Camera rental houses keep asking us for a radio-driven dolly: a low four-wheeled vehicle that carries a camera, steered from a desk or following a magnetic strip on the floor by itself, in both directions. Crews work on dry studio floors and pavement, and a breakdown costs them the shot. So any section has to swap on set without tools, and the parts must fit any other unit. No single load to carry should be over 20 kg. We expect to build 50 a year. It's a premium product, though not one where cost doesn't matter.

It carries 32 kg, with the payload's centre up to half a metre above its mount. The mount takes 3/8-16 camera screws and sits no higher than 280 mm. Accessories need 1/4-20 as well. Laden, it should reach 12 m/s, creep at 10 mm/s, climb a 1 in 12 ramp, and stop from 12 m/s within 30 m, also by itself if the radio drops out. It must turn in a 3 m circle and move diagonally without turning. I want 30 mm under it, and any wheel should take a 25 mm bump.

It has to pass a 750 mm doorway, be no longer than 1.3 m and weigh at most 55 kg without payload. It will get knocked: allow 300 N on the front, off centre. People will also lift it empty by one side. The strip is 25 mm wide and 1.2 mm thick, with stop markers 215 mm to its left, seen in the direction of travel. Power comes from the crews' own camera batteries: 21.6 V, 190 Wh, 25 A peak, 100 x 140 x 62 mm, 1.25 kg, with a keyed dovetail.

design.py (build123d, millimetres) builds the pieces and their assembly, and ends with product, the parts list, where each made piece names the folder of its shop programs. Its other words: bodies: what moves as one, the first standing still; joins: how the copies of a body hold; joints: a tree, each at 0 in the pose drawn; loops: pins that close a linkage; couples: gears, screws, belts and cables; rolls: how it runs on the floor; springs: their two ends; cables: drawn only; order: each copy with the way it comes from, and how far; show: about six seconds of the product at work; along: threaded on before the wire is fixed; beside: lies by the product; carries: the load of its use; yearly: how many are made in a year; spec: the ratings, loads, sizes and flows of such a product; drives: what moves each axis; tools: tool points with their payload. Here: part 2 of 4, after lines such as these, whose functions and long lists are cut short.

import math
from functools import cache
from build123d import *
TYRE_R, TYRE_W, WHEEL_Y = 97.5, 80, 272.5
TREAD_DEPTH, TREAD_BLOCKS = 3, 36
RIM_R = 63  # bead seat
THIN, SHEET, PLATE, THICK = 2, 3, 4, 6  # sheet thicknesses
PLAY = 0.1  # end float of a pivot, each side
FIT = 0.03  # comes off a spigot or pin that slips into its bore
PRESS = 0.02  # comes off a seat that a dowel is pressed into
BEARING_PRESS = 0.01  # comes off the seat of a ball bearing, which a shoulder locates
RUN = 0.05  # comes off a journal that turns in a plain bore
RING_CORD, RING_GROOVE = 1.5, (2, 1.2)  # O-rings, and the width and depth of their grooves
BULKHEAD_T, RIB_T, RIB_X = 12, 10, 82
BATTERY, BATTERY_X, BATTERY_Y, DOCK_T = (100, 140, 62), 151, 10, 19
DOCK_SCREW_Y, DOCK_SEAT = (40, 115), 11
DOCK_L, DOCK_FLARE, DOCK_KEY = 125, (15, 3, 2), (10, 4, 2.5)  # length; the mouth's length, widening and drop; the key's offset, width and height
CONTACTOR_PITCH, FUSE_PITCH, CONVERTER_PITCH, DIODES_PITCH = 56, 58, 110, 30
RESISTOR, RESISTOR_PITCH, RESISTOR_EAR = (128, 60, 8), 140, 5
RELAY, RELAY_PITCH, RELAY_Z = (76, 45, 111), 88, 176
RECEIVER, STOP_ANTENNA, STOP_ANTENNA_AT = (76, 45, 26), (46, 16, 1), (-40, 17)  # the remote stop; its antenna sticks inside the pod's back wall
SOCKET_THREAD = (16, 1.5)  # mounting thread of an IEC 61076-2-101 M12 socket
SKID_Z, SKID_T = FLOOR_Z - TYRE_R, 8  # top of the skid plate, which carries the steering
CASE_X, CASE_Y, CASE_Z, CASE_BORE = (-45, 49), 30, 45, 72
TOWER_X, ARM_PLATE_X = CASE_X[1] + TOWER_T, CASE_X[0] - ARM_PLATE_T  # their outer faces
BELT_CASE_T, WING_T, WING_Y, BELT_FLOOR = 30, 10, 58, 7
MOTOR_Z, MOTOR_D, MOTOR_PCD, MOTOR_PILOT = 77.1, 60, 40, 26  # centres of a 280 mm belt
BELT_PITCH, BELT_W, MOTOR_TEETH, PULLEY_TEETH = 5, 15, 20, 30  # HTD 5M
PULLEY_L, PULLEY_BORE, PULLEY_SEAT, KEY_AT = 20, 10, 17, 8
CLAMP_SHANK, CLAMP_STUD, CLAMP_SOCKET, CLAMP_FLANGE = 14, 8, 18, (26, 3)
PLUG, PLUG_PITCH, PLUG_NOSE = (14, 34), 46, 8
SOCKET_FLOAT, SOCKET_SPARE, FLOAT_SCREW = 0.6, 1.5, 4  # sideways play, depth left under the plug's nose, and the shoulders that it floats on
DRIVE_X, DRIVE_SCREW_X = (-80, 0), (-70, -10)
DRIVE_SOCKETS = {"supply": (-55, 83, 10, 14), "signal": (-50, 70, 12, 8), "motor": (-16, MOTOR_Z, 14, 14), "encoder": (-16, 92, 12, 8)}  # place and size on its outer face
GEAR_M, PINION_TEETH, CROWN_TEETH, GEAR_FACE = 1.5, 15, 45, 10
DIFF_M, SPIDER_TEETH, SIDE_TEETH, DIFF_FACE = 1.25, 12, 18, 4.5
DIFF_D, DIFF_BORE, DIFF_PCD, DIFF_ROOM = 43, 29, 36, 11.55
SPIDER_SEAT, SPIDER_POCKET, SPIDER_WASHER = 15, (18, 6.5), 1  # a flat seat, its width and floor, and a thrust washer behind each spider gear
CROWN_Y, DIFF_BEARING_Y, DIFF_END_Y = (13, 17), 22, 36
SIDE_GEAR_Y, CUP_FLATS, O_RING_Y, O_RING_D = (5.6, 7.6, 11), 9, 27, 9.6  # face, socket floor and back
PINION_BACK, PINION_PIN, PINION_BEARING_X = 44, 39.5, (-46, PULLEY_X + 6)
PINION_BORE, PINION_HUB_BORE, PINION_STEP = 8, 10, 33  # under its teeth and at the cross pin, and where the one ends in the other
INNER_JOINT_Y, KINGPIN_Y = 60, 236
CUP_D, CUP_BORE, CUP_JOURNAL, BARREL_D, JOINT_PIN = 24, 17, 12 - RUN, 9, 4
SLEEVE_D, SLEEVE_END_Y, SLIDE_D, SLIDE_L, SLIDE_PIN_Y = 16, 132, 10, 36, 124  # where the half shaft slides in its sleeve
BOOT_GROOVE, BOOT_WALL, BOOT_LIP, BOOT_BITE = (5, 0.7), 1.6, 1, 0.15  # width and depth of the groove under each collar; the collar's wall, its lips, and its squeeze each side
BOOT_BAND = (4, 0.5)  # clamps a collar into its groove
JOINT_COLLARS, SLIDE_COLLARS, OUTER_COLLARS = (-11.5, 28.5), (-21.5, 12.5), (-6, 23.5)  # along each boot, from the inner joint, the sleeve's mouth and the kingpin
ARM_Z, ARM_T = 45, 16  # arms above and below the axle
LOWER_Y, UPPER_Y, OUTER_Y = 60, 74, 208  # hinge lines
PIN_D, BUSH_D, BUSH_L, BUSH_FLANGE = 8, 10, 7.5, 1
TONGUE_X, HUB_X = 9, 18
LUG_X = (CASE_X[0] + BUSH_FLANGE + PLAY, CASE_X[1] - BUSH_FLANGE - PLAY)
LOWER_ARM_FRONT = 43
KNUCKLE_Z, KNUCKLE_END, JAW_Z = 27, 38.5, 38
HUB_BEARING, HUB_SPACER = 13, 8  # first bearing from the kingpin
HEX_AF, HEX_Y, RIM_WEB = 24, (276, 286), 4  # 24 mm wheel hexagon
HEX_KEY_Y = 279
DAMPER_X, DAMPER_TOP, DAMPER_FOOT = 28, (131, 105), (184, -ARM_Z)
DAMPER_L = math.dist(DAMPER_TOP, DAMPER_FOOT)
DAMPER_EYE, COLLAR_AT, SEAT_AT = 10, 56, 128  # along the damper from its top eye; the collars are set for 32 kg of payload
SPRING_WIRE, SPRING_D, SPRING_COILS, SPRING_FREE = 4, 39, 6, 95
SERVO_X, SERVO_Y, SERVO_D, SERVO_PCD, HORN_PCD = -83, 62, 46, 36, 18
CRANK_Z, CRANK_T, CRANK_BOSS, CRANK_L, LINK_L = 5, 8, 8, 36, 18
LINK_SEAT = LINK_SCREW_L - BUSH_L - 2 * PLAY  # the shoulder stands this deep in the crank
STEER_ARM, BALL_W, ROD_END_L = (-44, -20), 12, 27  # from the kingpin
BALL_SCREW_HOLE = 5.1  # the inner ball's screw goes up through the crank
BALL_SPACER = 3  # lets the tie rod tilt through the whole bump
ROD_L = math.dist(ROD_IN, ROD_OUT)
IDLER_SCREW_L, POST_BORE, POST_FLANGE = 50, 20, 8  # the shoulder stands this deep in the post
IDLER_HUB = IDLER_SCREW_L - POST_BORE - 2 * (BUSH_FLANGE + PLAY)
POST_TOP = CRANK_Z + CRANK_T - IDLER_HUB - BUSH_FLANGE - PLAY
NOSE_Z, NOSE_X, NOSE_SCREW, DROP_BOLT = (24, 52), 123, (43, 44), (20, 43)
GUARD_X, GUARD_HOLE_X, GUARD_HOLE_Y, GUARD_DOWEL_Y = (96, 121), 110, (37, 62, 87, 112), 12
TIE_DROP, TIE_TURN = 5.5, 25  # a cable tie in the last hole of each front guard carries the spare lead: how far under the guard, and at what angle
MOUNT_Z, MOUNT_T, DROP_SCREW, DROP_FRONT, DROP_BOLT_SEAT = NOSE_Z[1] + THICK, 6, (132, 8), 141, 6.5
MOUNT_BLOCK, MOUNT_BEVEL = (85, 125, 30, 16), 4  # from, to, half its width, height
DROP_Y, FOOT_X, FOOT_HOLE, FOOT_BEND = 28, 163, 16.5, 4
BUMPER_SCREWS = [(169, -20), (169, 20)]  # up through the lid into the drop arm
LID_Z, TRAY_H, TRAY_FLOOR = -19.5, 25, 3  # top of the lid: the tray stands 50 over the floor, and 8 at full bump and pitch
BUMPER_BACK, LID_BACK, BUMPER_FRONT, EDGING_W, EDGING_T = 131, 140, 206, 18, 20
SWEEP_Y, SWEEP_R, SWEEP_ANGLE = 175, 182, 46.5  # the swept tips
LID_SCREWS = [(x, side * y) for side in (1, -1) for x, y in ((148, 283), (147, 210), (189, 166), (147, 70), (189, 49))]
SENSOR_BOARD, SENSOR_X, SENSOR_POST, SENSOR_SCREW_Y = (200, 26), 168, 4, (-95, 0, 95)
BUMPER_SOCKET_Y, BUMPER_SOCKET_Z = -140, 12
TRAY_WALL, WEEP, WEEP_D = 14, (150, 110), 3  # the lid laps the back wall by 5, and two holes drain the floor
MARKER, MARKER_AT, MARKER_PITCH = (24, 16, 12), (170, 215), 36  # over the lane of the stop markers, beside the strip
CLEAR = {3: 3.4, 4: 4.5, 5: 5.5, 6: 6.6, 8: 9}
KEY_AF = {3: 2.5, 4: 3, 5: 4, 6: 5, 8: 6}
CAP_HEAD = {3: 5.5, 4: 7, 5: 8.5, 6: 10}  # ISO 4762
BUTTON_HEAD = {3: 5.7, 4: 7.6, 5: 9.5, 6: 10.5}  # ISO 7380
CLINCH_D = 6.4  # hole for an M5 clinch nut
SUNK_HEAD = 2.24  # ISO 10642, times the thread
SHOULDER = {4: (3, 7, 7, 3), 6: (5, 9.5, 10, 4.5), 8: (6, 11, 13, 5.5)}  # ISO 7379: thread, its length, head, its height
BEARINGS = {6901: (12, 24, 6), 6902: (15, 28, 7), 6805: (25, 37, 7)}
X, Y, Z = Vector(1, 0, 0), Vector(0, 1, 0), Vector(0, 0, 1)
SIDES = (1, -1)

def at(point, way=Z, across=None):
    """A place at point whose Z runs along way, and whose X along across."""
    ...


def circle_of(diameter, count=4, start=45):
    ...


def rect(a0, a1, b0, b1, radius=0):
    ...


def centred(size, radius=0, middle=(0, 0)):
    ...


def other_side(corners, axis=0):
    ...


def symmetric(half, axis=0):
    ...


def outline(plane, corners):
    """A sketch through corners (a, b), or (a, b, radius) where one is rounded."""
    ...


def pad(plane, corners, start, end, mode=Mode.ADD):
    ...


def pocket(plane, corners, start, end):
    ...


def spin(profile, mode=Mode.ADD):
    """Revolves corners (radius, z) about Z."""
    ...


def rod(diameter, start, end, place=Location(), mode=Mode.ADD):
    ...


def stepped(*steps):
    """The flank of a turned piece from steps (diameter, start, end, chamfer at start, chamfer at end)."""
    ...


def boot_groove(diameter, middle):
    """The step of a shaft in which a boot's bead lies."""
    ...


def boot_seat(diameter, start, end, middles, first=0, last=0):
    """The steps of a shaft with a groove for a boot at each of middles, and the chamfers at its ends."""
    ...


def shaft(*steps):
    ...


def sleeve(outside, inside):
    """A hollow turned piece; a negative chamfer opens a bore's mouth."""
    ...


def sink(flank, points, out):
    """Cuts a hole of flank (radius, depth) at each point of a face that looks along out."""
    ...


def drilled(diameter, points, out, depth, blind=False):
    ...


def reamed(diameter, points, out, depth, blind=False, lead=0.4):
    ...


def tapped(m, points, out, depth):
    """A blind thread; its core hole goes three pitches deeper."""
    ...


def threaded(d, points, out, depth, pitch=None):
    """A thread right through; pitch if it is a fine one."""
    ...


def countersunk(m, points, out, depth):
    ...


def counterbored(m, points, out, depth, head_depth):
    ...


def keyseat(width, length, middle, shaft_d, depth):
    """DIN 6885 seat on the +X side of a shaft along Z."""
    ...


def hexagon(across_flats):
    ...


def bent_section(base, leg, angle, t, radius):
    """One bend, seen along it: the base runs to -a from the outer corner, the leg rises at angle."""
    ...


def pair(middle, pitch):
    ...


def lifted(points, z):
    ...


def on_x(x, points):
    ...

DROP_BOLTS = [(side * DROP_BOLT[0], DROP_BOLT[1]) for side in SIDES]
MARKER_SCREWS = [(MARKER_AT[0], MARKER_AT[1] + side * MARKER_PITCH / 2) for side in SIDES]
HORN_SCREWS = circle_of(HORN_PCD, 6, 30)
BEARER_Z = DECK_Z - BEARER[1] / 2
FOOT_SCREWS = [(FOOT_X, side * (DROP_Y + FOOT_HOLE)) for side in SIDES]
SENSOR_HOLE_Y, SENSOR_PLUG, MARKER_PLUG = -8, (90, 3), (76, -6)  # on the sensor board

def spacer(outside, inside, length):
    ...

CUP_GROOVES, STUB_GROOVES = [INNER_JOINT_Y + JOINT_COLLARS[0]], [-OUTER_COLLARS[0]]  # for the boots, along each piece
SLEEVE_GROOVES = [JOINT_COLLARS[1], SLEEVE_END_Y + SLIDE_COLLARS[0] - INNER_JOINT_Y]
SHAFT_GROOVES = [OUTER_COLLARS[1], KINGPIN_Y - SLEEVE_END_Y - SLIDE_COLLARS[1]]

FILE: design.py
def make_drive_cup():
    """Flats drive it from the side gear, and it drives the inner joint's pin"""
    neck, mouth = DIFF_END_Y + PLAY, INNER_JOINT_Y + 7
    with BuildPart() as part:
        shaft((CUP_JOURNAL, SIDE_GEAR_Y[1], O_RING_Y - 1, 0.5), (O_RING_D, O_RING_Y - 1, O_RING_Y + 1), (CUP_JOURNAL, O_RING_Y + 1, neck), *boot_seat(CUP_D, neck, mouth, CUP_GROOVES, 2, 0.5))
        reamed(CUP_BORE, [(0, 0, mouth)], Z, 19, lead=0.8)
        reamed(JOINT_PIN + FIT, [(CUP_D / 2, 0, INNER_JOINT_Y)], X, CUP_D, lead=0)
        for side in SIDES:
            pocket(Plane.XY, centred((4, 12), 0, (side * (CUP_FLATS / 2 + 2 - FIT), 0)), SIDE_GEAR_Y[1], SIDE_GEAR_Y[2] + 0.1)
        tapped(3, [(0, 0, SIDE_GEAR_Y[1])], -Z, 8)
    return part.part


SHAFT_D, NECK_D, NECK_R, NECK_L, BALL_R, BALL_TIP, BALL_SLOT = 12, 8, 2.2, (16, 24), (CUP_BORE - FIT) / 2, 7.5, (4.2, 6.6)
SHAFT_SHOULDER = 19.5  # where the half shaft's neck has grown to its full size
SLEEVE_L, SHAFT_L, PLUNGE = SLEEVE_END_Y - INNER_JOINT_Y, KINGPIN_Y - SLEEVE_END_Y + SLIDE_L, 4  # the suspension takes 1.5 of the plunge


def ball_end(*steps):
    """A slotted ball with a barrel bore at the origin; steps run on from its neck."""
    root, tip = (NECK_D / 2, math.sqrt((BALL_R + NECK_R) ** 2 - (NECK_D / 2 + NECK_R) ** 2)), (math.sqrt(BALL_R**2 - BALL_TIP**2), -BALL_TIP)
    blend, flank = (Vector(root) + (NECK_R, 0)) * (BALL_R / (BALL_R + NECK_R)), stepped(*steps)
    with BuildSketch(Plane.XZ) as profile:
        with BuildLine():
            Polyline(root, (NECK_D / 2, NECK_L[0]), *flank, (0, flank[-1][1]), (0, -BALL_TIP), tip)
            ThreePointArc(tip, (BALL_R, 0), blend)
            TangentArc(root, blend, tangent=(0, -1))
        make_face()
    revolve(profile.sketch, Axis.Z)
    width, depth = BALL_SLOT
    pocket(Plane.YZ, rect(-width / 2, width / 2, -12, depth, width / 2), -BALL_R - 1, BALL_R + 1)
    reamed(BARREL_D, [(0, BALL_R + 1, 0)], Y, 2 * BALL_R + 2, lead=0)


def make_shaft_sleeve():
    """Z runs outward from the inner joint; its slots drive the half shaft's pin"""
    r = (JOINT_PIN + FIT) / 2
    with BuildPart() as part:
        ball_end(*boot_seat(SLEEVE_D, NECK_L[1], SLEEVE_L, SLEEVE_GROOVES, 0, 0.8))
        reamed(SLIDE_D, [(0, 0, SLEEVE_L)], Z, SLIDE_L + PLUNGE, blind=True, lead=0.8)
        pocket(Plane.YZ, rect(-r, r, SLIDE_PIN_Y - INNER_JOINT_Y - PLUNGE - r, SLEEVE_L + 3, r), -SLEEVE_D, SLEEVE_D)
    return part.part


def make_half_shaft():
    """Z runs inward from the kingpin"""
    step = SHAFT_L - SLIDE_L - PLUNGE
    with BuildPart() as part:
        ball_end(*boot_seat(SHAFT_D, SHAFT_SHOULDER, step, SHAFT_GROOVES, 0, 0.8), (SLIDE_D - RUN, step, SHAFT_L, 0, 0.8))
        reamed(JOINT_PIN - PRESS, [(SLIDE_D / 2, 0, KINGPIN_Y - SLIDE_PIN_Y)], X, SLIDE_D, lead=0)
    return part.part


def make_joint_barrel():
    with BuildPart() as part:
        shaft((BARREL_D - FIT, -7, 7, 0.5, 0.5))
        reamed(JOINT_PIN - PRESS, [(BARREL_D / 2, 0, 0)], X, BARREL_D, lead=0)
    return part.part


STUB_SEAT = HUB_BEARING + 2 * BEARINGS[6902][2] + HUB_SPACER  # outer face of the outer bearing
STUB_END, STUB_THREAD, STUB_CENTRE, WHEEL_KEY = 74, 51, 3, (4, 7.8)


def make_stub_axle():
    """From the kingpin outward: joint cup, bearing journal, keyed seat, M12"""
    with BuildPart() as part:
        shaft(*boot_seat(CUP_D, -5, HUB_BEARING - 1, STUB_GROOVES, 0.5, 0.5), (18, HUB_BEARING - 1, HUB_BEARING), (BEARINGS[6902][0], HUB_BEARING, STUB_SEAT - 0.3, 0, 0.5), (12, STUB_SEAT - 0.3, STUB_END, 0, 1.2))
        reamed(CUP_BORE, [(0, 0, -5)], -Z, 14, lead=0.8)
        reamed(JOINT_PIN + FIT, [(CUP_D / 2, 0, 0)], X, CUP_D, lead=0)
        keyseat(WHEEL_KEY[0], 10, HEX_KEY_Y - KINGPIN_Y, 12, 2.5)
        sink([(STUB_CENTRE / 2, 0), (0, STUB_CENTRE * math.cos(math.radians(30)))], [(0, 0, STUB_END)], Z)  # centre hole
    return part.part


def make_hub_inner_spacer():
    return spacer(19, 15.25, HUB_SPACER)


def make_hub_outer_spacer():
    return spacer(27.9, 24, HUB_SPACER)


def make_wheel_hexagon():
    start, end = (y - KINGPIN_Y for y in HEX_Y)
    with BuildPart() as part:
        pad(Plane.XY, hexagon(HEX_AF), start, end)
        shaft((19, STUB_SEAT, start, 0.5))
        reamed(12.02, [(0, 0, STUB_SEAT)], -Z, end - STUB_SEAT)
        pocket(Plane.XY, rect(0, WHEEL_KEY[1], -WHEEL_KEY[0] / 2, WHEEL_KEY[0] / 2), STUB_SEAT, end)
    return part.part


# ---- Drive end: suspension and steering

def round_ends(*ends):
    """Rounds the arm's end about each hinge line (y, which way the end points)."""
    r = ARM_T / 2
    for y, way, x0, x1 in ends:
        with BuildPart(mode=Mode.PRIVATE) as waste:
            pad(Plane.YZ, rect(y, y + way * (r + 1), -r - 1, r + 1), x0, x1)
            rod(ARM_T, x0, x1, at((0, y, 0), X), Mode.SUBTRACT)
        add(waste.part, mode=Mode.SUBTRACT)


def bush_seats(inner_y):
    for x, out in zip(LUG_X, (-X, X)):
        reamed(BUSH_D, [(x, inner_y, 0)], out, 18)
    for side in SIDES:
        reamed(BUSH_D, [(side * TONGUE_X, OUTER_Y, 0)], X * side, TONGUE_X + 1)


def inner_lugs(y):
    (x0, x1), r = LUG_X, ARM_T / 2
    return [(x0, y - r), (x0 + 18, y - r), (x0 + 18, y + 10, 4), (x1 - 18, y + 10, 4), (x1 - 18, y - r), (x1, y - r)]


def make_lower_arm():
    """The same above and below its middle, so that it turns over for the other side."""
    (x0, x1), r, front = LUG_X, ARM_T / 2, LOWER_ARM_FRONT
    with BuildPart() as part:
        pad(Plane.XY, [*inner_lugs(LOWER_Y), (x1, 86, 6), (front, 98, 6), (front, 191, 6), (x1, 201, 2), (24, 201, 2), (20, 195, 4), (TONGUE_X, 195, 3.5), (TONGUE_X, OUTER_Y + r), (-TONGUE_X, OUTER_Y + r), (-TONGUE_X, 195, 3.5),
                       (-20, 195, 4), (-24, 201, 2), (x0, 201, 3), (x0, 178, 8), (-33, 160, 8), (-33, 98, 8), (x0, 82, 8)], -r, r)
        round_ends((LOWER_Y, -1, x0, x1), (OUTER_Y, 1, -TONGUE_X, TONGUE_X))
        pocket(Plane.XY, rect(-27, -15, 84, 151, 4), -r, r)
        pocket(Plane.XY, centred((DAMPER_EYE + 0.4, 26), 3.5, (DAMPER_X, DAMPER_FOOT[0] - 2)), -r, r)
        for side in SIDES:  # lightening pockets
            for corners in (rect(-10, 38, 77, 117, 6), rect(-10, 38, 122, 163, 6), rect(-30, 2, 168, 189, 6)):
                pocket(Plane.XY, corners, side * 1.5, side * r)
        bush_seats(LOWER_Y)
        reamed(6, [(front, DAMPER_FOOT[0], 0)], X, 25.5, blind=True)  # the damper's shoulder screw
        tapped(5, [(front, DAMPER_FOOT[0], 0)], X, 36)
    return part.part


def make_upper_arm():
    """The same above and below its middle, so that it turns over for the other side."""
    (x0, x1), r = LUG_X, ARM_T / 2
    with BuildPart() as part:
        pad(Plane.XY, [*inner_lugs(UPPER_Y), (x1, 94, 4), (1, 100, 8), (1, 168, 8), (16, 186, 4), (16, 195, 2), (TONGUE_X, 195, 3.5), (TONGUE_X, OUTER_Y + r), (-TONGUE_X, OUTER_Y + r), (-TONGUE_X, 195, 3.5),
                       (-18, 195, 2), (-18, 100, 8), (x0, 92, 4)], -r, r)
        round_ends((UPPER_Y, -1, x0, x1), (OUTER_Y, 1, -TONGUE_X, TONGUE_X))
        pocket(Plane.XY, rect(-15, 13, 185, 191.5, 3.25), -r, r)
        bush_seats(UPPER_Y)
    return part.part


HUB_PIN, HUB_BACK_Y, KNUCKLE_X, KNUCKLE_FACE = OUTER_Y - KINGPIN_Y, -26, 19, 12
JAW_GAP = KNUCKLE_Z + BUSH_FLANGE + PLAY
FORK_X = TONGUE_X + BUSH_FLANGE + PLAY
HUB_GROOVE = (29.4, 1.3)  # DIN 472 groove for a 28 mm bore


def make_hub_carrier():
    """From the middle of the kingpin."""
    back = HUB_PIN - 9
    with BuildPart() as part:
        pad(Plane.YZ, symmetric([(back, ARM_Z + 9, 9), (HUB_PIN + 9, ARM_Z + 9, 9), (HUB_PIN + 9, JAW_Z, 5), (11, JAW_Z), (11, JAW_GAP), (HUB_BACK_Y, JAW_GAP, 5)], 1), -HUB_X, HUB_X)
        pad(Plane.XY, [(-HUB_X, back), (HUB_X, back), (HUB_X, 11, 10), (-HUB_X, 11, 10)], -ARM_Z - 9, ARM_Z + 9, Mode.INTERSECT)
        pocket(Plane.XZ, centred((20, 34), 9), -HUB_BACK_Y, -back)  # the half shaft passes
        for side in SIDES:
            pocket(Plane.XY, rect(-FORK_X, FORK_X, back - 6, HUB_PIN + 13, 4.5), side * 33.5, side * (ARM_Z + 9))
            reamed(BUSH_D, [(0, 0, side * JAW_Z)], Z * side, JAW_Z - JAW_GAP)
            reamed(PIN_D, [(HUB_X, HUB_PIN, side * ARM_Z)], X, 2 * HUB_X)
    return part.part


def make_knuckle():
    """From the middle of the kingpin; the inner edge of each arm is the steering stop."""
    seat = BEARINGS[6902][1]
    with BuildPart() as part:
        pad(Plane.XY, rect(-KNUCKLE_X, KNUCKLE_X, -9, KNUCKLE_FACE), -KNUCKLE_Z, KNUCKLE_Z)
        rod(37, KNUCKLE_FACE, KNUCKLE_END, at((0, 0, 0), Y))  # inside the wheel
        arm = [(KNUCKLE_X - 1, -9), (25.6, -9, 4.5), (36.7, -29, 7), (52, -29, 8), (55, -9, 3), (36, -4, 8), (KNUCKLE_X, 8, 4.5), (KNUCKLE_X, KNUCKLE_FACE), (KNUCKLE_X - 1, KNUCKLE_FACE)]
        for corners in (arm, other_side(arm)):
            pad(Plane.XY, corners, CRANK_Z, CRANK_Z + CRANK_T)
        reamed(seat - BEARING_PRESS, [(0, KNUCKLE_END, 0)], Y, KNUCKLE_END - HUB_BEARING, lead=0.5)
        drilled(CUP_D + 1.5, [(0, KNUCKLE_END, 0)], Y, KNUCKLE_END + 9)
        drilled(CUP_D + 8, [(0, -9, 0)], -Y, 19.5)  # room for the joint's boot and its band
        rod(HUB_GROOVE[0], STUB_SEAT, STUB_SEAT + HUB_GROOVE[1], at((0, 0, 0), Y), Mode.SUBTRACT)
        for side in SIDES:
            tapped(6, [(0, 0, side * KNUCKLE_Z)], Z * side, 15)
        threaded(5, [(side * STEER_ARM[0], STEER_ARM[1], CRANK_Z + CRANK_T) for side in SIDES], Z, CRANK_T)
    return part.part


CLIP_T, CLIP_GROOVE = 0.7, 0.8  # DIN 6799


def hinge_pin(grip):
    with BuildPart() as part:
        shaft((11, -2, 0, 0.5), (PIN_D - FIT, 0, grip + PLAY), (6, grip + PLAY, grip + PLAY + CLIP_GROOVE), (PIN_D - FIT, grip + PLAY + CLIP_GROOVE, grip + 3, 0, 0.6))
    return part.part


def make_inner_hinge_pin():
    return hinge_pin(TOWER_X - ARM_PLATE_X)


def make_outer_hinge_pin():
    return hinge_pin(2 * HUB_X)


STUD_REACH = CASE_X[1] - DAMPER_X - DAMPER_EYE / 2 - PLAY
STUD_CLIP = STUD_REACH + DAMPER_EYE + 2 * PLAY


def make_damper_stud():
    with BuildPart() as part:
        shaft((12, 0, STUD_REACH, 0.4, 1), (PIN_D - FIT, STUD_REACH, STUD_CLIP), (6, STUD_CLIP, STUD_CLIP + CLIP_GROOVE), (PIN_D - FIT, STUD_CLIP + CLIP_GROOVE, STUD_CLIP + 3, 0, 0.6))
        tapped(6, [(0, 0, 0)], -Z, 10)
    return part.part


COLLAR_T, COLLAR_THREAD = 6, (30, 1.5)


def make_spring_collar():
    """M30 x 1.5 on the damper's body: one sets the ride height, a second locks it."""
    with BuildPart() as part:
        sleeve([(40, 0, COLLAR_T, 0.4, 0.4)], [(COLLAR_THREAD[0], 0, COLLAR_T)])
        for out in (X, Y, -X, -Y):  # for a pin spanner
            drilled(3, [out * 20 + Z * (COLLAR_T / 2)], out, 3, blind=True)
    return part.part


def make_spring():
    with BuildPart() as part:
        sleeve([(SPRING_D, 0, SEAT_AT - COLLAR_AT)], [(SPRING_D - 2 * SPRING_WIRE, 0, SEAT_AT - COLLAR_AT)])
    return part.part


def crank_arm():
    """The shoulder of the link's screw stands in the boss, so that its thread isn't bent."""
    top = CRANK_T + CRANK_BOSS
    pad(Plane.XY, symmetric([(-13, 13, 12.5), (10, 13, 10), (CRANK_L + 7, 6, 5.5)], 1), 0, CRANK_T)
    rod(14, CRANK_T, top, Pos(LINK_L, 0))
    reamed(PIN_D, [(LINK_L, 0, top)], Z, LINK_SEAT)
    threaded(6, [(LINK_L, 0, top)], Z, top)
    drilled(BALL_SCREW_HOLE, [(CRANK_L, 0, CRANK_T)], Z, CRANK_T)


def make_servo_crank():
    with BuildPart() as part:
        crank_arm()
        reamed(8, [(0, 0, 0)], -Z, CRANK_T)
        drilled(CLEAR[3], lifted(HORN_SCREWS, CRANK_T), Z, CRANK_T)
    return part.part


def make_idler_crank():
    with BuildPart() as part:
        crank_arm()
        rod(17, CRANK_T - IDLER_HUB, 0)
        reamed(BUSH_D, [(0, 0, CRANK_T)], Z, IDLER_HUB)
    return part.part


def make_idler_post():
    """The shoulder of the idler's screw stands in its bore and is tightened onto the flat floor, so that the thread isn't bent"""
    height = POST_TOP - SKID_Z
    with BuildPart() as part:
        shaft((SERVO_D, 0, POST_FLANGE, 0.5, 0.5), (18, POST_FLANGE, height, -1.5, 0.5))
        reamed(PIN_D, [(0, 0, height)], Z, POST_BORE)
        threaded(6, [(0, 0, height)], Z, height)
        threaded(4, lifted(circle_of(SERVO_PCD), 0), -Z, POST_FLANGE)
    return part.part


def make_cross_link():
    """Its waist clears the inner rod ends at full lock"""
    eye, waist = 8, 6
    with BuildPart() as part:
        end = [(waist, SERVO_Y - 9, 6), (eye, SERVO_Y - 3, 6), (eye, SERVO_Y + eye, eye)]
        pad(Plane.XY, symmetric(other_side(end, 1) + end), 0, THICK)
        reamed(BUSH_D, [(0, side * SERVO_Y, 0) for side in SIDES], -Z, THICK)
    return part.part


ROD_BODY, ROD_THREAD, ROD_AF, ROD_RELIEF = ROD_L / 2 - ROD_END_L - 7, 16, 8, (3.8, 2)
ROD_MARK = (7.4, 1.5 - ROD_BODY, 3 - ROD_BODY)  # a groove tells the left-hand end


def make_tie_rod():
    """A turnbuckle of 8 mm hexagon bar: M5 left-hand at the inner end, toward -Z, and M5 at the outer. A turn is 1.6 mm, or 2.1 degrees of toe."""
    with BuildPart() as part:
        pad(Plane.XY, hexagon(ROD_AF), 0, ROD_BODY)
        shaft((ROD_RELIEF[0], ROD_BODY, ROD_BODY + ROD_RELIEF[1]), (5, ROD_BODY + ROD_RELIEF[1], ROD_BODY + ROD_THREAD, 0, 0.6))
        mirror(about=Plane.XY)
        spin(rect(ROD_MARK[0] / 2, ROD_AF, *ROD_MARK[1:]), Mode.SUBTRACT)
    return part.part


# ---- Guards and sensor bumper

def make_nose():
    with BuildPart() as part:
        pad(Plane.XY, symmetric([(TOWER_X, 52), (GUARD_X[0], 52, 4), (GUARD_X[0] + 6, 45, 6), (NOSE_X, 45, 3)], 1), *NOSE_Z)
        pocket(Plane.XY, rect(TOWER_X + 6, GUARD_X[0] + 4, -32, 32, 6), NOSE_Z[0], NOSE_Z[1] - 3)
        tapped(6, [(TOWER_X, side * NOSE_SCREW[0], NOSE_SCREW[1]) for side in SIDES], -X, 15)
        tapped(6, on_x(NOSE_X, DROP_BOLTS), X, 15)
        tapped(6, [(GUARD_HOLE_X, side * GUARD_HOLE_Y[0], NOSE_Z[1]) for side in SIDES], Z, 15)
        reamed(5 - PRESS, [(GUARD_HOLE_X, side * GUARD_DOWEL_Y, NOSE_Z[1]) for side in SIDES], Z, 8, blind=True)
    return part.part


def make_guard_bracket():
    x0, x1 = GUARD_X
    with BuildPart() as part:
        pad(Plane.XY, [(x0, 1, 2), (x1, 1, 2), (x1, 122, 4), (90, 155, 4), (70, 155, 4), (70, 139, 3), (78, 137, 3), (x0, 118, 4)], -THICK / 2, THICK / 2)
        drilled(CLEAR[6], [(GUARD_HOLE_X, y, THICK / 2) for y in GUARD_HOLE_Y], Z, THICK)
        reamed(5.02, [(GUARD_HOLE_X, GUARD_DOWEL_Y, THICK / 2)], Z, THICK, lead=0)
    return part.part


def make_bumper_mount():
    x0, x1, y, height = MOUNT_BLOCK
    with BuildPart() as part:
        pad(Plane.XY, symmetric([(x0, y), (96, y, 4), (96, 40, 3), (121, 58, 4), (DROP_FRONT, 56, 4)], 1), 0, MOUNT_T)
        pad(Plane.XY, rect(x0, x1, -y, y), MOUNT_T, height)
        chamfer(part.edges().filter_by(Axis.X).group_by(Axis.Z)[-1], MOUNT_BEVEL)
        pocket(Plane.XY, rect(100.5, 107, -y, y), 10, height)  # groove for a strap or lead
        drilled(CLEAR[6], [(a, side * b, MOUNT_T) for side in SIDES for a, b in ((GUARD_HOLE_X, GUARD_HOLE_Y[0]), DROP_SCREW)], Z, MOUNT_T)
    return part.part


def make_drop_arm():
    """Its back is bolted flat against the nose, which takes a knock on the bumper."""
    with BuildPart() as part:
        pad(Plane.XZ, [(NOSE_X, MOUNT_Z), (NOSE_X, 8, 10), (142, LID_Z), (176, LID_Z), (176, LID_Z + 26, 10), (DROP_FRONT, 33, 6), (DROP_FRONT, MOUNT_Z)], -DROP_Y, DROP_Y)
        pocket(Plane.XZ, [(129, 33, 5.5), (129, 9, 8), (145, -14, 5.5), (157, 12, 5.5)], -DROP_Y, DROP_Y)
        counterbored(6, on_x(DROP_FRONT, DROP_BOLTS), X, DROP_FRONT - NOSE_X, DROP_BOLT_SEAT)
        tapped(6, [(DROP_SCREW[0], side * DROP_SCREW[1], MOUNT_Z) for side in SIDES], Z, 12)
        tapped(6, lifted(BUMPER_SCREWS, LID_Z), -Z, 11)
        for side in SIDES:
            tapped(5, [(FOOT_X, side * DROP_Y, LID_Z + FOOT_HOLE)], Y * side, 11)
    return part.part


FOOT_L, FOOT_W, FOOT_TOE, FOOT_TAPER = 24, 20, 11, 10


def make_bumper_foot():
    with BuildPart() as part:
        pad(Plane.YZ, bent_section(FOOT_L, FOOT_L, 90, SHEET, FOOT_BEND), -FOOT_W / 2, FOOT_W / 2)
        toe = [(FOOT_W / 2, FOOT_TAPER - FOOT_L), (FOOT_TOE / 2, -FOOT_L), (FOOT_W / 2, -FOOT_L)]
        for corners in (toe, other_side(toe)):
            pocket(Plane.XY, corners, 0, SHEET)
        drilled(CLEAR[5], [(0, -FOOT_HOLE, SHEET)], Z, SHEET)
        drilled(CLEAR[5], [(0, 0, FOOT_HOLE)], Y, SHEET)
    return part.part


def swept(grow):
    """Half of the bumper's front line, grown outward: the corner of its arc, and its tip."""
    r, angle = SWEEP_R + grow, math.radians(SWEEP_ANGLE)
    return [(BUMPER_FRONT + grow, SWEEP_Y + r * math.tan(angle / 2), r), (BUMPER_FRONT - SWEEP_R + r * math.cos(angle), SWEEP_Y + r * math.sin(angle))]

def make_bumper_tray():
    with BuildPart() as part:
        pad(Plane.XY, symmetric([*swept(0), (BUMPER_BACK, 299, 8)], 1), 0, TRAY_H)
        room = [(SENSOR_X - SENSOR_BOARD[1] / 2 - 1, 82, 3), (BUMPER_BACK + TRAY_WALL, 82, 6), (BUMPER_BACK + TRAY_WALL, 199, 6), (158, 199, 6), (158, 276, 6), (182, 245, 20), (199, 178, 6), (182, 178, 6), (182, 154, 6), (199, 154, 6), (199, 61, 6), (182, 61, 6), (182, 37, 6), (199, 37, 6)]
        pocket(Plane.XY, symmetric(room, 1), TRAY_FLOOR, TRAY_H)
        for y in SENSOR_SCREW_Y:
            rod(9, TRAY_FLOOR, TRAY_FLOOR + SENSOR_POST, Pos(SENSOR_X - SENSOR_HOLE_Y, y))
        threaded(3, [(SENSOR_X - SENSOR_HOLE_Y, y, TRAY_FLOOR + SENSOR_POST) for y in SENSOR_SCREW_Y], Z, TRAY_FLOOR + SENSOR_POST)
        countersunk(3, lifted(MARKER_SCREWS, 0), -Z, TRAY_FLOOR)
        drilled(WEEP_D, [(WEEP[0], side * WEEP[1], 0) for side in SIDES], -Z, TRAY_FLOOR)
        tapped(4, lifted(LID_SCREWS, TRAY_H), Z, 11)
        threaded(SOCKET_THREAD[0], [(BUMPER_BACK, side * BUMPER_SOCKET_Y, BUMPER_SOCKET_Z) for side in SIDES], -X, TRAY_WALL, pitch=SOCKET_THREAD[1])  # the lead goes in on either side
    return part.part


def make_bumper_lid():
    with BuildPart() as part:
        pad(Plane.XY, symmetric([*swept(0), (LID_BACK, 302, 4)], 1), 0, SHEET)
        drilled(CLEAR[4], lifted(LID_SCREWS, SHEET), Z, SHEET)
        drilled(CLINCH_D, lifted(FOOT_SCREWS, SHEET), Z, SHEET)  # clinch nuts
        drilled(CLEAR[6], lifted(BUMPER_SCREWS, SHEET), Z, SHEET)
    return part.part


def make_bumper_edging():
    with BuildPart() as part:
        outer, inner = swept(EDGING_W), swept(0)
        pad(Plane.XY, symmetric(outer + inner[::-1], 1), 0, EDGING_T)
    return part.part


# ---- Bought parts, to their catalogue sizes

def key_socket(across_flats, top, depth):
    pocket(Plane.XY, hexagon(across_flats), top - depth, top)


@cache
def cap_screw(m, length):
    with BuildPart() as part:
        shaft((m, -length, 0, 0.12 * m), (CAP_HEAD[m], 0, m, 0, 0.08 * m))
        key_socket(KEY_AF[m], m, 0.55 * m)
    return part.part


@cache
def sunk_screw(m, length):
    head = SUNK_HEAD * m / 2
    with BuildPart() as part:
        spin([(0, -length), *stepped((m, -length, m / 2 - head, 0.1 * m)), (head, 0), (0, 0)])
        key_socket({3: 2, 4: 2.5, 5: 3, 6: 4}[m], 0, 0.44 * m)
    return part.part


@cache
def button_screw(m, length):
    r, high = BUTTON_HEAD[m] / 2, 0.55 * m
    with BuildPart() as part:
        spin([(0, -length), *stepped((m, -length, 0, 0.12 * m)), (r, 0), (r, 0.08 * m), (0.78 * r, 0.8 * high, 0.5 * m), (0.4 * r, high), (0, high)])
        key_socket({3: 2, 4: 2.5, 5: 3, 6: 4}[m], high, 0.35 * m)
    return part.part


@cache
def tapping_screw(d, length):
    with BuildPart() as part:
        spin([(0, -length), (0.1 * d, -length), (d / 2, 0.8 * d - length), (d / 2, 0), (0.95 * d, 0), (0.95 * d, 0.8 * d, 0.3 * d), (0, 0.8 * d)])
    return part.part


@cache
def shoulder_screw(d, length):
    m, thread, head, high = SHOULDER[d]
    with BuildPart() as part:
        shaft((m, -length - thread, -length, 0.6), (d - FIT, -length, 0, 0.2), (head, 0, high, 0, 0.5))
        key_socket(d / 2, high, 0.6 * high)
    return part.part


@cache
def knurled_screw(m, length, head, high):
    with BuildPart() as part:
        shaft((m, -length, 0, 0.6), (head, 0, high, 0.5, 1))
    return part.part


@cache
def dowel(d, length):
    with BuildPart() as part:
        shaft((d, 0, length, 0.1 * d, 0.1 * d))
    return part.part


@cache
def ring(outside, inside, high):
    with BuildPart() as part:
        sleeve([(outside, 0, high)], [(inside, 0, high)])
    return part.part


@cache
def nut(m, across_flats, high, collar=0):
    with BuildPart() as part:
        pad(Plane.XY, hexagon(across_flats), 0, high)
        if collar:
            shaft((0.93 * across_flats, high, high + collar, 0, 1.2))
        rod(m, 0, high + collar, mode=Mode.SUBTRACT)
    return part.part


@cache
def bearing_ring(number, outer):
    bore, outside, width = BEARINGS[number]
    split = round(bore + 0.32 * (outside - bore), 1)
    with BuildPart() as part:
        sleeve([(outside, 0, width, 0.3, 0.3) if outer else (split, 0, width)], [(split + 0.5, 0, width) if outer else (bore, 0, width, -0.3, -0.3)])
    return part.part


@cache
def bush(length):
    """Z is 0 under the flange."""
    with BuildPart() as part:
        sleeve([(BUSH_D + 2 * PRESS, BUSH_FLANGE - length, 0, 0.3), (15, 0, BUSH_FLANGE)], [(PIN_D + FIT, BUSH_FLANGE - length, BUSH_FLANGE)])
    return part.part


@cache
def parallel_key(width, length):
    with BuildPart() as part:
        pad(Plane.YZ, centred((width, length), width / 2), 0, width)
    return part.part


@cache
def open_ring(outside, inside, high, gap):
    with BuildPart() as part:
        add(ring(outside, inside, high))
        pocket(Plane.XY, rect(0, outside, -gap / 2, gap / 2), 0, high)
    return part.part


@cache
def grommet(hole, bore, lip):
    with BuildPart() as part:
        sleeve([(hole + 2 * lip, -1.2, 0, 0.5), (hole, 0, PLATE), (hole + 2 * lip, PLATE, PLATE + 1.2, 0, 0.5)], [(bore, -1.2, PLATE + 1.2)])
    return part.part


@cache
def p_clip(bore, reach):
    """Hangs under its screw's hole; the loop lies along Y."""
    loop = at((reach, 0, -bore / 2 - 1), Y)
    with BuildPart() as part:
        pad(Plane.XY, rect(-6, reach, -5, 5), -1, 0)
        rod(bore + 1.9, -5, 5, loop)
        rod(bore, -5, 5, loop, Mode.SUBTRACT)
        drilled(CLEAR[4], [(0, 0, 0)], Z, 1)
    return part.part


def make_cable_tie():
    """The loop lies along X. Its foot is pushed into a hole from below, and is drawn with its springy ribs laid flat"""
    loop = at((0, 0, -TIE_DROP), X)
    with BuildPart() as part:
        shaft((12, -1.5, 0, 0.5), (CLEAR[6], 0, THICK, 0, 1))
        rod(8.6, -2.3, 2.3, loop)
        rod(6, -2.3, 2.3, loop, Mode.SUBTRACT)
    return part.part


def band_bore(seat):
    """The diameter to which a band draws a collar on that seat."""
    return seat + 2 * (BOOT_WALL - BOOT_GROOVE[1] - BOOT_BITE)


def collar(seat, middle):
    """Inside and outside of a boot's collar: a bead that lies in the groove, and two lips for the band to lie between."""
    floor, start, end = boot_groove(seat, middle)
    r, bead, waist, half = seat / 2, floor / 2 - BOOT_BITE, floor / 2 + BOOT_WALL, BOOT_BAND[0] / 2 + PLAY
    return ([(r, start - BOOT_LIP), (r, start), (bead, start + 0.3), (bead, end - 0.3), (r, end), (r, end + BOOT_LIP)],
            [(r + BOOT_WALL, start - BOOT_LIP), (r + BOOT_WALL, middle - half), (waist, middle - half), (waist, middle + half), (r + BOOT_WALL, middle + half), (r + BOOT_WALL, end + BOOT_LIP)])


def boot(big, small, collars, folds):
    """Its two collars sit on the diameters big and small; folds (radius, z) lie between them."""
    (big_in, big_out), (small_in, small_out) = collar(big, collars[0]), collar(small, collars[1])
    with BuildPart() as part:
        spin(big_in + folds + small_in + (big_out + [(r + BOOT_WALL, z) for r, z in folds] + small_out)[::-1])
    return part.part


def make_joint_boot():
    """Z runs outward from the middle of the joint."""
    return boot(CUP_D, SLEEVE_D, JOINT_COLLARS, [(12.4, -7), (12.4, 8), (14, 10.5), (9, 14), (13.5, 17.5), (9, 21), (11.5, 23)])


def make_outer_boot():
    """Z runs inward from the kingpin; it turns with the stub axle inside the knuckle. Its folds are 31 long, and span 22.4 at full lock and bump."""
    return boot(CUP_D, SHAFT_D, OUTER_COLLARS, [(12.4, -2), (12.4, 6.5), (7.5, 9), (13, 11.8), (6.5, 14.6), (11, 17.3)])


def make_slide_boot():
    """Z runs outward from the sleeve's mouth."""
    return boot(SLEEVE_D, SHAFT_D, SLIDE_COLLARS, [(8.4, -17), (8.4, 0), (10, 1.5), (6.8, 4), (9.5, 6.5)])


@cache
def boot_band(seat):
    """Z is 0 in its middle; its flat lock lies toward +X."""
    bore, (width, thickness) = band_bore(seat), BOOT_BAND
    with BuildPart() as part:
        rod(bore + 2 * thickness, -width / 2, width / 2)
        pad(Plane.XY, rect(0, bore / 2 + 2 * thickness, -2, 2), -width / 2, width / 2)
        rod(bore, -width / 2, width / 2, mode=Mode.SUBTRACT)
    return part.part


@cache
def o_ring(outside):
    with BuildPart() as part:
        Torus((outside - RING_CORD) / 2, RING_CORD / 2)
    return part.part


@cache
def lip_seal(bore, outside, width):
    """Z is 0 on the side of the oil."""
    r, rim = bore / 2, outside / 2
    with BuildPart() as part:
        spin([(rim, 0), (rim, width), (r + 0.7, width), (r - 0.05, 1.5), (r + 0.7, 0.5), (r + 1.3, 0.5), (r + 1.3, width - 1.2), (rim - 1, width - 1.2), (rim - 1, 0)])
    return part.part


def oil_plug(vented):
    """Z is 0 under its sealing collar."""
    with BuildPart() as part:
        shaft((8, -8, 0, 0.6), (12, 0, 3, 0, 0.5))
        key_socket(4, 3, 3)
        if vented:
            rod(1.5, -8, 0, mode=Mode.SUBTRACT)
    return part.part


def make_ball_spacer():
    with BuildPart() as part:
        spin([(2.55, 0), (5, 0), (5, 0.8), (3.5, BALL_SPACER), (2.55, BALL_SPACER)])
    return part.part


def make_clinch_nut():
    with BuildPart() as part:
        sleeve([(CLINCH_D, -0.9, 0), (8.7, 0, 2)], [(5, -0.9, 2)])
    return part.part


def bevel_teeth(module, teeth, mate, face, front, back):
    """A straight bevel gear with its apex at the origin and a tooth toward +X; front and back close its blank."""
    cone = math.atan2(teeth, mate)
    reach = module * teeth / 2 / math.sin(cone)
    pitch_r, pressure, small = reach * math.tan(cone), math.radians(20), 1 - face / reach
    spot = lambda high, wide=0, size=1: Vector(reach * math.sin(cone) + high * math.cos(cone), wide, reach * math.cos(cone) - high * math.sin(cone)) * size

    def flank(high):
        r = pitch_r + high
        roll = math.acos(min(pitch_r * math.cos(pressure) / r, 1))
        half = (math.pi * module / 4 - 0.02 * module) / pitch_r + math.tan(pressure) - pressure - math.tan(roll) + roll
        return r * math.cos(half) - pitch_r, r * math.sin(half)

    def section(size):
        left, right = ([spot(high, side * wide, size) for high, wide in map(flank, (-0.7 * module, 0, 0.85 * module))] for side in SIDES)
        feet = [spot(-1.6 * module, side * flank(-1.2 * module)[1], size) for side in SIDES]
        return Wire([Edge.make_line(feet[0], left[0]), Edge.make_three_point_arc(*left), Edge.make_line(left[2], right[2]), Edge.make_three_point_arc(*right[::-1]), Edge.make_line(right[0], feet[1]), Edge.make_line(*feet[::-1])])

    toe, heel = spot(-1.2 * module, 0, small - 0.015), spot(-1.2 * module, 0, 1.01)
    spin([*front, (toe.X, toe.Z), (heel.X, heel.Z), *back])
    tooth = Solid.make_loft([section(small), section(1)], ruled=True)
    add([Rot(0, 0, 360 * k / teeth) * tooth for k in range(teeth)])


def make_bevel_pinion():
    bore = stepped((PINION_HUB_BORE, PINION_BACK, PINION_STEP), (PINION_BORE, PINION_STEP, 24.2))
    with BuildPart() as part:
        bevel_teeth(GEAR_M, PINION_TEETH, CROWN_TEETH, GEAR_FACE, bore[-1:], [(9, 35), (9, PINION_BACK), *bore[:-1]])
        drilled(3, [(10, 0, PINION_PIN)], X, 20)
    return part.part


def make_crown_wheel():
    with BuildPart() as part:
        bevel_teeth(GEAR_M, CROWN_TEETH, PINION_TEETH, GEAR_FACE, [(DIFF_BORE / 2, CROWN_Y[0]), (22, CROWN_Y[0]), (22, 9.1)], [(32, CROWN_Y[1]), (DIFF_BORE / 2, CROWN_Y[1])])
        drilled(3.2, lifted(circle_of(DIFF_PCD), CROWN_Y[1]), Z, CROWN_Y[1] - CROWN_Y[0])
    return part.part


def make_side_gear():
    face, floor, back = SIDE_GEAR_Y
    with BuildPart() as part:
        bevel_teeth(DIFF_M, SIDE_TEETH, SPIDER_TEETH, DIFF_FACE, [(0, face)], [(9, back), (0, back)])
        with BuildSketch(Plane.XY.offset(floor)):
            Circle(6)
            Rectangle(CUP_FLATS, 12, rotation=-180 / SIDE_TEETH, mode=Mode.INTERSECT)
        extrude(amount=back - floor, mode=Mode.SUBTRACT)
        countersunk(3, [(0, 0, face)], -Z, floor - face)
    return part.part


def make_spider_gear():
    back = SPIDER_SEAT - SPIDER_WASHER - RUN
    with BuildPart() as part:
        bevel_teeth(DIFF_M, SPIDER_TEETH, SIDE_TEETH, DIFF_FACE, [(2.5 + FIT / 2, 7.9)], [(5, back), (2.5 + FIT / 2, back)])
    return part.part


def pulley_radius(teeth):
    return teeth * BELT_PITCH / math.tau - 0.57


@cache
def pulley(teeth):
    r = pulley_radius(teeth)
    with BuildPart() as part:
        rod(2 * r, 2.75, PULLEY_L - 1.25)
        with PolarLocations(r - 0.6, teeth):
            Cylinder(1.55, 3 * PULLEY_L, mode=Mode.SUBTRACT)
        for diameter, start, end in ((15, 0, 1.5), (2 * r + 5, 1.5, 2.75), (2 * r + 5, PULLEY_L - 1.25, PULLEY_L)):
            rod(diameter, start, end)
        sink([(7, 0), (7, PULLEY_L - PULLEY_SEAT), (PULLEY_BORE / 2, PULLEY_L - PULLEY_SEAT), (PULLEY_BORE / 2, PULLEY_L)], [(0, 0, PULLEY_L)], Z)
        pocket(Plane.XY, rect(0, 6.4, -1.5, 1.5), 0, PULLEY_L)
    return part.part


def make_belt():
    """Drawn without its teeth"""
    with BuildPart() as part:
        for grow, mode in ((1.7, Mode.ADD), (0, Mode.SUBTRACT)):
            big, small = (pulley_radius(teeth) + grow for teeth in (PULLEY_TEETH, MOTOR_TEETH))
            s = (big - small) / MOTOR_Z
            c = math.sqrt(1 - s * s)
            with BuildSketch():
                with BuildLine():
                    low = ThreePointArc((big * s, big * c), (-big, 0), (big * s, -big * c))
                    high = ThreePointArc((MOTOR_Z + small * s, -small * c), (MOTOR_Z + small, 0), (MOTOR_Z + small * s, small * c))
                    Line(low @ 1, high @ 0)
                    Line(high @ 1, low @ 0)
                make_face()
            extrude(amount=BELT_W, dir=Z, mode=mode)
    return part.part


MOTOR_L, BRAKE_L, ENCODER_L, DRIVE_T, DRIVE_SOCKET_T = 88, 26, 16, 18, 8


def make_motor_stator():
    with BuildPart() as part:
        sleeve([(MOTOR_D, -MOTOR_L, 0, 1, 1), (MOTOR_PILOT - FIT, 0, 2.5, 0, 0.5)], [(12.06, -MOTOR_L, -MOTOR_L + 8), (31, -MOTOR_L + 8, -12), (12.06, -12, 2.5)])
        tapped(4, lifted(circle_of(MOTOR_PCD), 0), Z, 10.5)
    return part.part


def make_motor_rotor():
    end = BELT_FLOOR + PULLEY_SEAT - 0.5
    with BuildPart() as part:
        shaft((12, -MOTOR_L - BRAKE_L - 8, -MOTOR_L + 8.1), (30, -MOTOR_L + 8.1, -12.1), (12, -12.1, BELT_FLOOR), (PULLEY_BORE - FIT, BELT_FLOOR, end, 0, 0.5))
        keyseat(3, 10, BELT_FLOOR + KEY_AT, PULLEY_BORE, 1.8)
        tapped(4, [(0, 0, end)], Z, 10)
    return part.part


def make_motor_brake():
    with BuildPart() as part:
        sleeve([(MOTOR_D - 2, -BRAKE_L, 0, 1)], [(12.4, -BRAKE_L, 0)])
        pad(Plane.XY, rect(-7, 7, -36, -26, 2), -BRAKE_L + 3, -5)  # socket for the phases and the brake
    return part.part


def make_motor_encoder():
    with BuildPart() as part:
        shaft((48, -ENCODER_L, 0, 2))
        rod(12.4, -9, 0, mode=Mode.SUBTRACT)
        pad(Plane.XY, rect(-5, 5, -31, -22, 2), -ENCODER_L + 3, -3)  # signal socket
    return part.part


def make_motor_drive():
    """Hangs by its flange from a deck bearer; Z points away from the motor, and its keyed sockets look that way."""
    with BuildPart() as part:
        pad(Plane.XY, rect(*DRIVE_X, -42, 6, 2), 0, 3)
        pad(Plane.XY, rect(*DRIVE_X, -42, -6, 2), 3, DRIVE_T)
        for start, end in ((DRIVE_X[0] + 2, -63), (-41, -26)):
            for k in range(5):
                pad(Plane.XY, rect(start, end, -39 + 7 * k, -37 + 7 * k), DRIVE_T, DRIVE_T + 5)
        for x, z, *size in DRIVE_SOCKETS.values():
            pad(Plane.XY, centred(size, 1.5, (x, z - BEARER_Z)), DRIVE_T, DRIVE_T + DRIVE_SOCKET_T)
        drilled(CLEAR[4], [(x, 0, 3) for x in DRIVE_SCREW_X], Z, 3)
    return part.part


SERVO_H = CRANK_Z - 6 - SKID_Z


def make_servo_case():
    with BuildPart() as part:
        shaft((SERVO_D, 0, SERVO_H, 0.5, 1.5))
        sink([(8.03, 0), (8.03, 6), (11, 6), (11, 10.2)], [(0, 0, SERVO_H)], Z)
        tapped(4, lifted(circle_of(SERVO_PCD), 0), -Z, 10)
        pad(Plane.XY, rect(-6, 6, -26, -20, 2), 22, 34)  # socket, toward the middle of the vehicle
    return part.part


def make_servo_output():
    with BuildPart() as part:
        shaft((21, -16.1, -12.1), (16, -12.1, -5.9), (26, -5.9, 0), (8 - FIT, 0, 2, 0, 0.4))
        drilled(3, lifted(HORN_SCREWS, 0), Z, 5.9)
    return part.part


def make_rod_end():
    """The shank points along +X."""
    with BuildPart() as part:
        rod(18, -3, 3)
        rod(9, 9.5, ROD_END_L, at((0, 0, 0), X))
        pad(Plane.XY, rect(6, 11, -3.3, 3.3), -3, 3)
        Sphere(5.58, mode=Mode.SUBTRACT)
        drilled(5, [(ROD_END_L, 0, 0)], X, 13)
    return part.part


def make_rod_end_ball():
    with BuildPart() as part:
        Sphere(5.55)
        rod(7, -BALL_W / 2, BALL_W / 2)
        rod(5.05, -BALL_W / 2, BALL_W / 2, mode=Mode.SUBTRACT)
    return part.part


DAMPER_BODY, PISTON_AT, DAMPER_OUT, DAMPER_IN, PISTON_SPARE = 90, 68, 10.3, 24, 1.7
SEAT_SPIGOT, BUFFER_D, BUFFER_L = 4, 20, 14  # the rubber buffer lies on the spring seat and ends the bump before the piston bottoms


def damper_eye(diameter, bore, z):
    rod(diameter, -DAMPER_EYE / 2, DAMPER_EYE / 2, at((0, 0, z), X))
    rod(bore, -DAMPER_EYE, DAMPER_EYE, at((0, 0, z), X), Mode.SUBTRACT)


def make_damper_body():
    """Z runs down the damper from its top eye."""
    with BuildPart() as part:
        spin([(0, 6), (4.5, 6), (4.5, 10), (11, 10), (14, 13), (14, 24), (15, 25), (15, 58), (12, 60), (12, DAMPER_BODY), (3.03, DAMPER_BODY), (3.03, PISTON_AT + 4 + DAMPER_OUT), (10, PISTON_AT + 4 + DAMPER_OUT), (10, PISTON_AT - DAMPER_IN - PISTON_SPARE), (0, PISTON_AT - DAMPER_IN - PISTON_SPARE)])
        damper_eye(16, PIN_D + FIT, 0)
    return part.part


def make_damper_rod():
    with BuildPart() as part:
        shaft((19.9, PISTON_AT, PISTON_AT + 4), (6, PISTON_AT + 4, SEAT_AT - SEAT_SPIGOT), (30, SEAT_AT - SEAT_SPIGOT, SEAT_AT, 1), (39, SEAT_AT, SEAT_AT + 3, 0, 2), (9, SEAT_AT + 3, DAMPER_L - 5))
        damper_eye(14, 6 + FIT, DAMPER_L)
    return part.part


def make_bump_buffer():
    with BuildPart() as part:
        sleeve([(BUFFER_D, 0, BUFFER_L, 1)], [(6, 0, BUFFER_L)])
    return part.part


RIM_HALF, RIM_LIP, RIM_SPOKES, RIM_BORE = 34.5, 3, 6, 12.5
RIM_EDGE, RIM_SOCKET = RIM_HALF + RIM_LIP, [y - WHEEL_Y for y in HEX_Y]
RIM_BACK = [(17.3, RIM_SOCKET[1], 1), (21, RIM_SOCKET[1], 3), (29, RIM_EDGE - 10.5, 2), (RIM_R - 3.5, RIM_EDGE - 3.8, 2), (RIM_R - 2.2, -RIM_EDGE)]  # behind the dish and along the barrel


def make_rim():
    """Z runs outward from the middle of the tyre"""
    (start, floor), lip = RIM_SOCKET, RIM_R + 4
    with BuildPart() as part:
        spin([(lip, -RIM_EDGE, 1), (lip, -RIM_HALF - 0.2), (RIM_R, -RIM_HALF), (RIM_R, RIM_HALF), (lip, RIM_HALF + 0.2), (lip, RIM_EDGE, 1), (RIM_R - 5, RIM_EDGE),
              (27, RIM_EDGE - 7, 3), (19, floor + RIM_WEB), (0, floor + RIM_WEB), (0, start), (17, start), *RIM_BACK])
        pocket(Plane.XY, hexagon(HEX_AF + 0.2), start, floor)
        with BuildPart(mode=Mode.PRIVATE) as rib:
            pad(Plane.XZ, [(16, start + 3), (RIM_R - 1, RIM_EDGE - 18), (RIM_R - 1, RIM_EDGE - 3), (28, RIM_EDGE - 9), (20, floor + 2), (16, floor + 2)], -2, 2)
            pad(Plane.YZ, symmetric([(0.9, start), (1.4, RIM_EDGE)]), 0, RIM_R, Mode.INTERSECT)
        add([Rot(0, 0, 360 * (k + 0.5) / RIM_SPOKES) * rib.part for k in range(RIM_SPOKES)])
        with BuildSketch(Plane.XY.offset(RIM_EDGE)) as windows:
            with PolarLocations(0, RIM_SPOKES):
                add(outline(Plane.XY, [(31, -7, 3), (50, -18, 4), (55, 0, 20), (50, 18, 4), (31, 7, 3)]))
        extrude(windows.sketch, -13, taper=2, mode=Mode.SUBTRACT)
        drilled(RIM_BORE, [(0, 0, floor)], -Z, RIM_EDGE - floor)
    return part.part


def make_tyre():
    """Z is its axis; the foam insert is drawn as one with the casing."""
    half, base, top, step = TYRE_W / 2, TYRE_R - TREAD_DEPTH - 1, TYRE_R - 0.1, 360 / TREAD_BLOCKS
    rows = [(0, [(-6, -44), (6, -44), (6, -31), (2, -27), (-6, -29)]),
            (0.45, [(-7.5, -24), (0.5, -25.5), (7.5, -17), (3.5, -13.5), (-4.5, -15.5)]),
            (-0.1, [(-7.5, -11.5), (0.5, -12.5), (7.5, -4.5), (2.5, -1), (-5.5, -3.5)])]  # each row's lead in pitches, and its block
    blocks = []
    for lead, corners in rows:
        with BuildPart() as block:
            pad(Plane.YZ, corners, TYRE_R - 11, TYRE_R)
            pad(Plane.XZ, symmetric([(TYRE_R - 12, half - 0.3), (top - 4.5, half - 1), (top - 2, half - 4), (top - 0.6, 26.2), (top, 13)], 1), -10, 10, Mode.INTERSECT)
        blocks += [Rot(over, 0, 0) * Rot(0, 0, step * (k + lead)) * block.part for over in (0, 180) for k in range(TREAD_BLOCKS)]
    with BuildPart() as part:
        spin(symmetric([(RIM_R, RIM_HALF), (RIM_R + 4, RIM_HALF), (RIM_R + 4, half - 2), (76, half, 8), (82, half - 2.5), (base, half - 2.5, 5)], 1))
        add(blocks)
    return part.part


def make_clamp_lever():
    """Shut, with the handle along +X and Z 0 on the belt case's wing. Disc springs in the hub draw the bevelled tee onto the back of the socket."""
    seat, half = -WING_T - BULKHEAD_T - CLAMP_FLANGE[1], CLAMP_STUD / 2
    with BuildPart() as part:
        pad(Plane.YZ, symmetric([(half - 1.5, seat), (half, seat - 0.6), (half, seat - 4)]), -CLAMP_SHANK / 2, CLAMP_SHANK / 2)
        rod(CLAMP_SHANK - 0.4, seat - 4, seat, mode=Mode.INTERSECT)
        shaft((CLAMP_STUD - 0.1, seat - 6, 0.5 - WING_T, 1.5), (CLAMP_SHANK - 0.2, 0.5 - WING_T, 0, 0.8), (20, 0, 18, 0.5, 2))
        pad(Plane.XZ, [(4, 6), (58, 8, 10), (70, 6, 4), (78, 12, 4), (74, 21, 4), (64, 19, 4), (56, 14, 10), (4, 16)], -4.5, 4.5)
    return part.part


def make_clamp_socket():
    """Z is 0 under its flange, on the inside of the bulkhead; the lever's tee passes the slot a quarter turn from shut."""
    flange, high = CLAMP_FLANGE
    with BuildPart() as part:
        shaft((CLAMP_SOCKET, 0.5 - BULKHEAD_T, 0, 0.5), (flange, 0, high, 0, 0.5))
        pocket(Plane.XY, centred((CLAMP_STUD + 0.4, CLAMP_SHANK + 0.4), 2), -BULKHEAD_T, high)
    return part.part


def coupling_half(wall, flange, hole):
    """Z is 0 on the back of the wall that it stands in; its body ends 0.5 short of the coupling face."""
    pad(Plane.XY, centred((PLUG[0] + 4, PLUG_PITCH + 10), 3), 0, flange)
    pad(Plane.XY, centred(PLUG, 4), 0.5 - wall, 8)
    drilled(hole, [(0, side * PLUG_PITCH / 2, flange) for side in SIDES], Z, flange)


def make_coupling_plug():
    with BuildPart() as part:
        coupling_half(WING_T, 2, CLEAR[3])
        pad(Plane.XY, centred((PLUG[0] - 4, PLUG[1] - 4), 3), -WING_T - PLUG_NOSE, 0.5 - WING_T)
        chamfer(part.edges().group_by(Axis.Z)[0], 1)
    return part.part


def make_coupling_socket():
    """Floats on two shoulder screws, and the plug's nose centres it."""
    with BuildPart() as part:
        coupling_half(BULKHEAD_T, FLOAT_SCREW - 2 * PLAY, FLOAT_SCREW + 2 * SOCKET_FLOAT)
        pocket(Plane.XY, centred((PLUG[0] - 3.8, PLUG[1] - 3.8), 3), -BULKHEAD_T, PLUG_NOSE + SOCKET_SPARE - BULKHEAD_T)
        chamfer(part.edges().group_by(Axis.Z)[0], 0.6)
    return part.part


def dovetail(play, wider=0, deeper=0):
    return symmetric([(22 + play + wider, -6 - play - deeper), (17 + play + wider, 0)])


def dock_key(play):
    offset, width, high = DOCK_KEY
    return rect(offset - width / 2 - play, offset + width / 2 + play, -8, high + play - 6)


def make_battery():
    """Slides along -Y onto its plate; Z is 0 on that plate."""
    w, length, h = BATTERY
    with BuildPart() as part:
        pad(Plane.ZX, rect(0, h, -w / 2, w / 2, 5), 0, length)
        pad(Plane.XZ, dovetail(0), 5 - DOCK_L, 0)
        pocket(Plane.XZ, dock_key(0.5), -DOCK_L, 0)  # it goes on one way only
        pocket(Plane.YZ, [(length, 38), (length - 14, 38), (length - 14, h - 4), (length - 4, h - 4), (length - 4, h - 9), (length, h - 9)], -20, 20)  # finger grip
    return part.part


def make_battery_plate():
    """A flared mouth and a ramp take the pack from the door's sill."""
    flare, wider, drop = DOCK_FLARE
    with BuildPart() as part:
        pad(Plane.XY, rect(-40, 40, -8, DOCK_L, 3), -DOCK_T, 0)
        pad(Plane.XY, rect(-25, 25, -8, 0), 0, 18)  # contact block
        pocket(Plane.XZ, dovetail(PLAY), -DOCK_L, 0)
        loft([outline(Plane.XZ.offset(flare - DOCK_L), dovetail(PLAY)), outline(Plane.XZ.offset(-DOCK_L), dovetail(PLAY, wider, drop))], ruled=True, mode=Mode.SUBTRACT)
        pocket(Plane.YZ, [(DOCK_L - flare, 0), (DOCK_L, -drop), (DOCK_L, 0)], -40, 40)
        pad(Plane.XZ, dock_key(0), flare - DOCK_L, 0)
        drilled(9, [(0, y - BATTERY_Y, 0) for y in DOCK_SCREW_Y], Z, DOCK_SEAT)
        countersunk(4, [(0, y - BATTERY_Y, -DOCK_SEAT) for y in DOCK_SCREW_Y], Z, DOCK_T)
    return part.part


def flanged_unit(size, pitch, hole=CLEAR[4], flange=4):
    """A box on a base with two screw ears."""
    pad(Plane.XY, centred((pitch + 10, min(size[1], 16)), 4), 0, flange)
    pad(Plane.XY, centred(size[:2], 3), 0, size[2])
    drilled(hole, lifted(pair((0, 0), pitch), flange), Z, flange)


def make_contactor():
    with BuildPart() as part:
        flanged_unit((40, 40, 52), CONTACTOR_PITCH)
        for x, y in pair((0, 0), 20):
            rod(8, 52, 60, Pos(x, y))
    return part.part


def make_fuse_holder():
    with BuildPart() as part:
        flanged_unit((44, 22, 22), FUSE_PITCH)
        for x, y in pair((0, 0), 30):
            rod(8, 22, 28, Pos(x, y))
    return part.part


def make_converter():
    with BuildPart() as part:
        flanged_unit((96, 42, 24), CONVERTER_PITCH)
    return part.part


def make_battery_diodes():
    """SOT-227 case; the floor is its heat sink."""
    with BuildPart() as part:
        flanged_unit((21, 25, 12), DIODES_PITCH)
    return part.part


def make_safety_relay():
    """Its terminals are on the face that looks along Z."""
    with BuildPart() as part:
        flanged_unit(RELAY, RELAY_PITCH)
    return part.part


def make_stop_receiver():
    """Its terminals and its antenna's socket are on the face that looks along Z."""
    with BuildPart() as part:
        flanged_unit(RECEIVER, RELAY_PITCH)
    return part.part


def make_stop_antenna():
    with BuildPart() as part:
        pad(Plane.XY, centred(STOP_ANTENNA[:2], 1), 0, STOP_ANTENNA[2])
    return part.part


def make_marker_sensor():
    with BuildPart() as part:
        flanged_unit(MARKER, MARKER_PITCH, 3, 5)
    return part.part


def make_dump_resistor():
    """Z is 0 on the heat sink; its leads leave from the other face."""
    with BuildPart() as part:
        flanged_unit(RESISTOR, RESISTOR_PITCH, 4, RESISTOR_EAR)
    return part.part
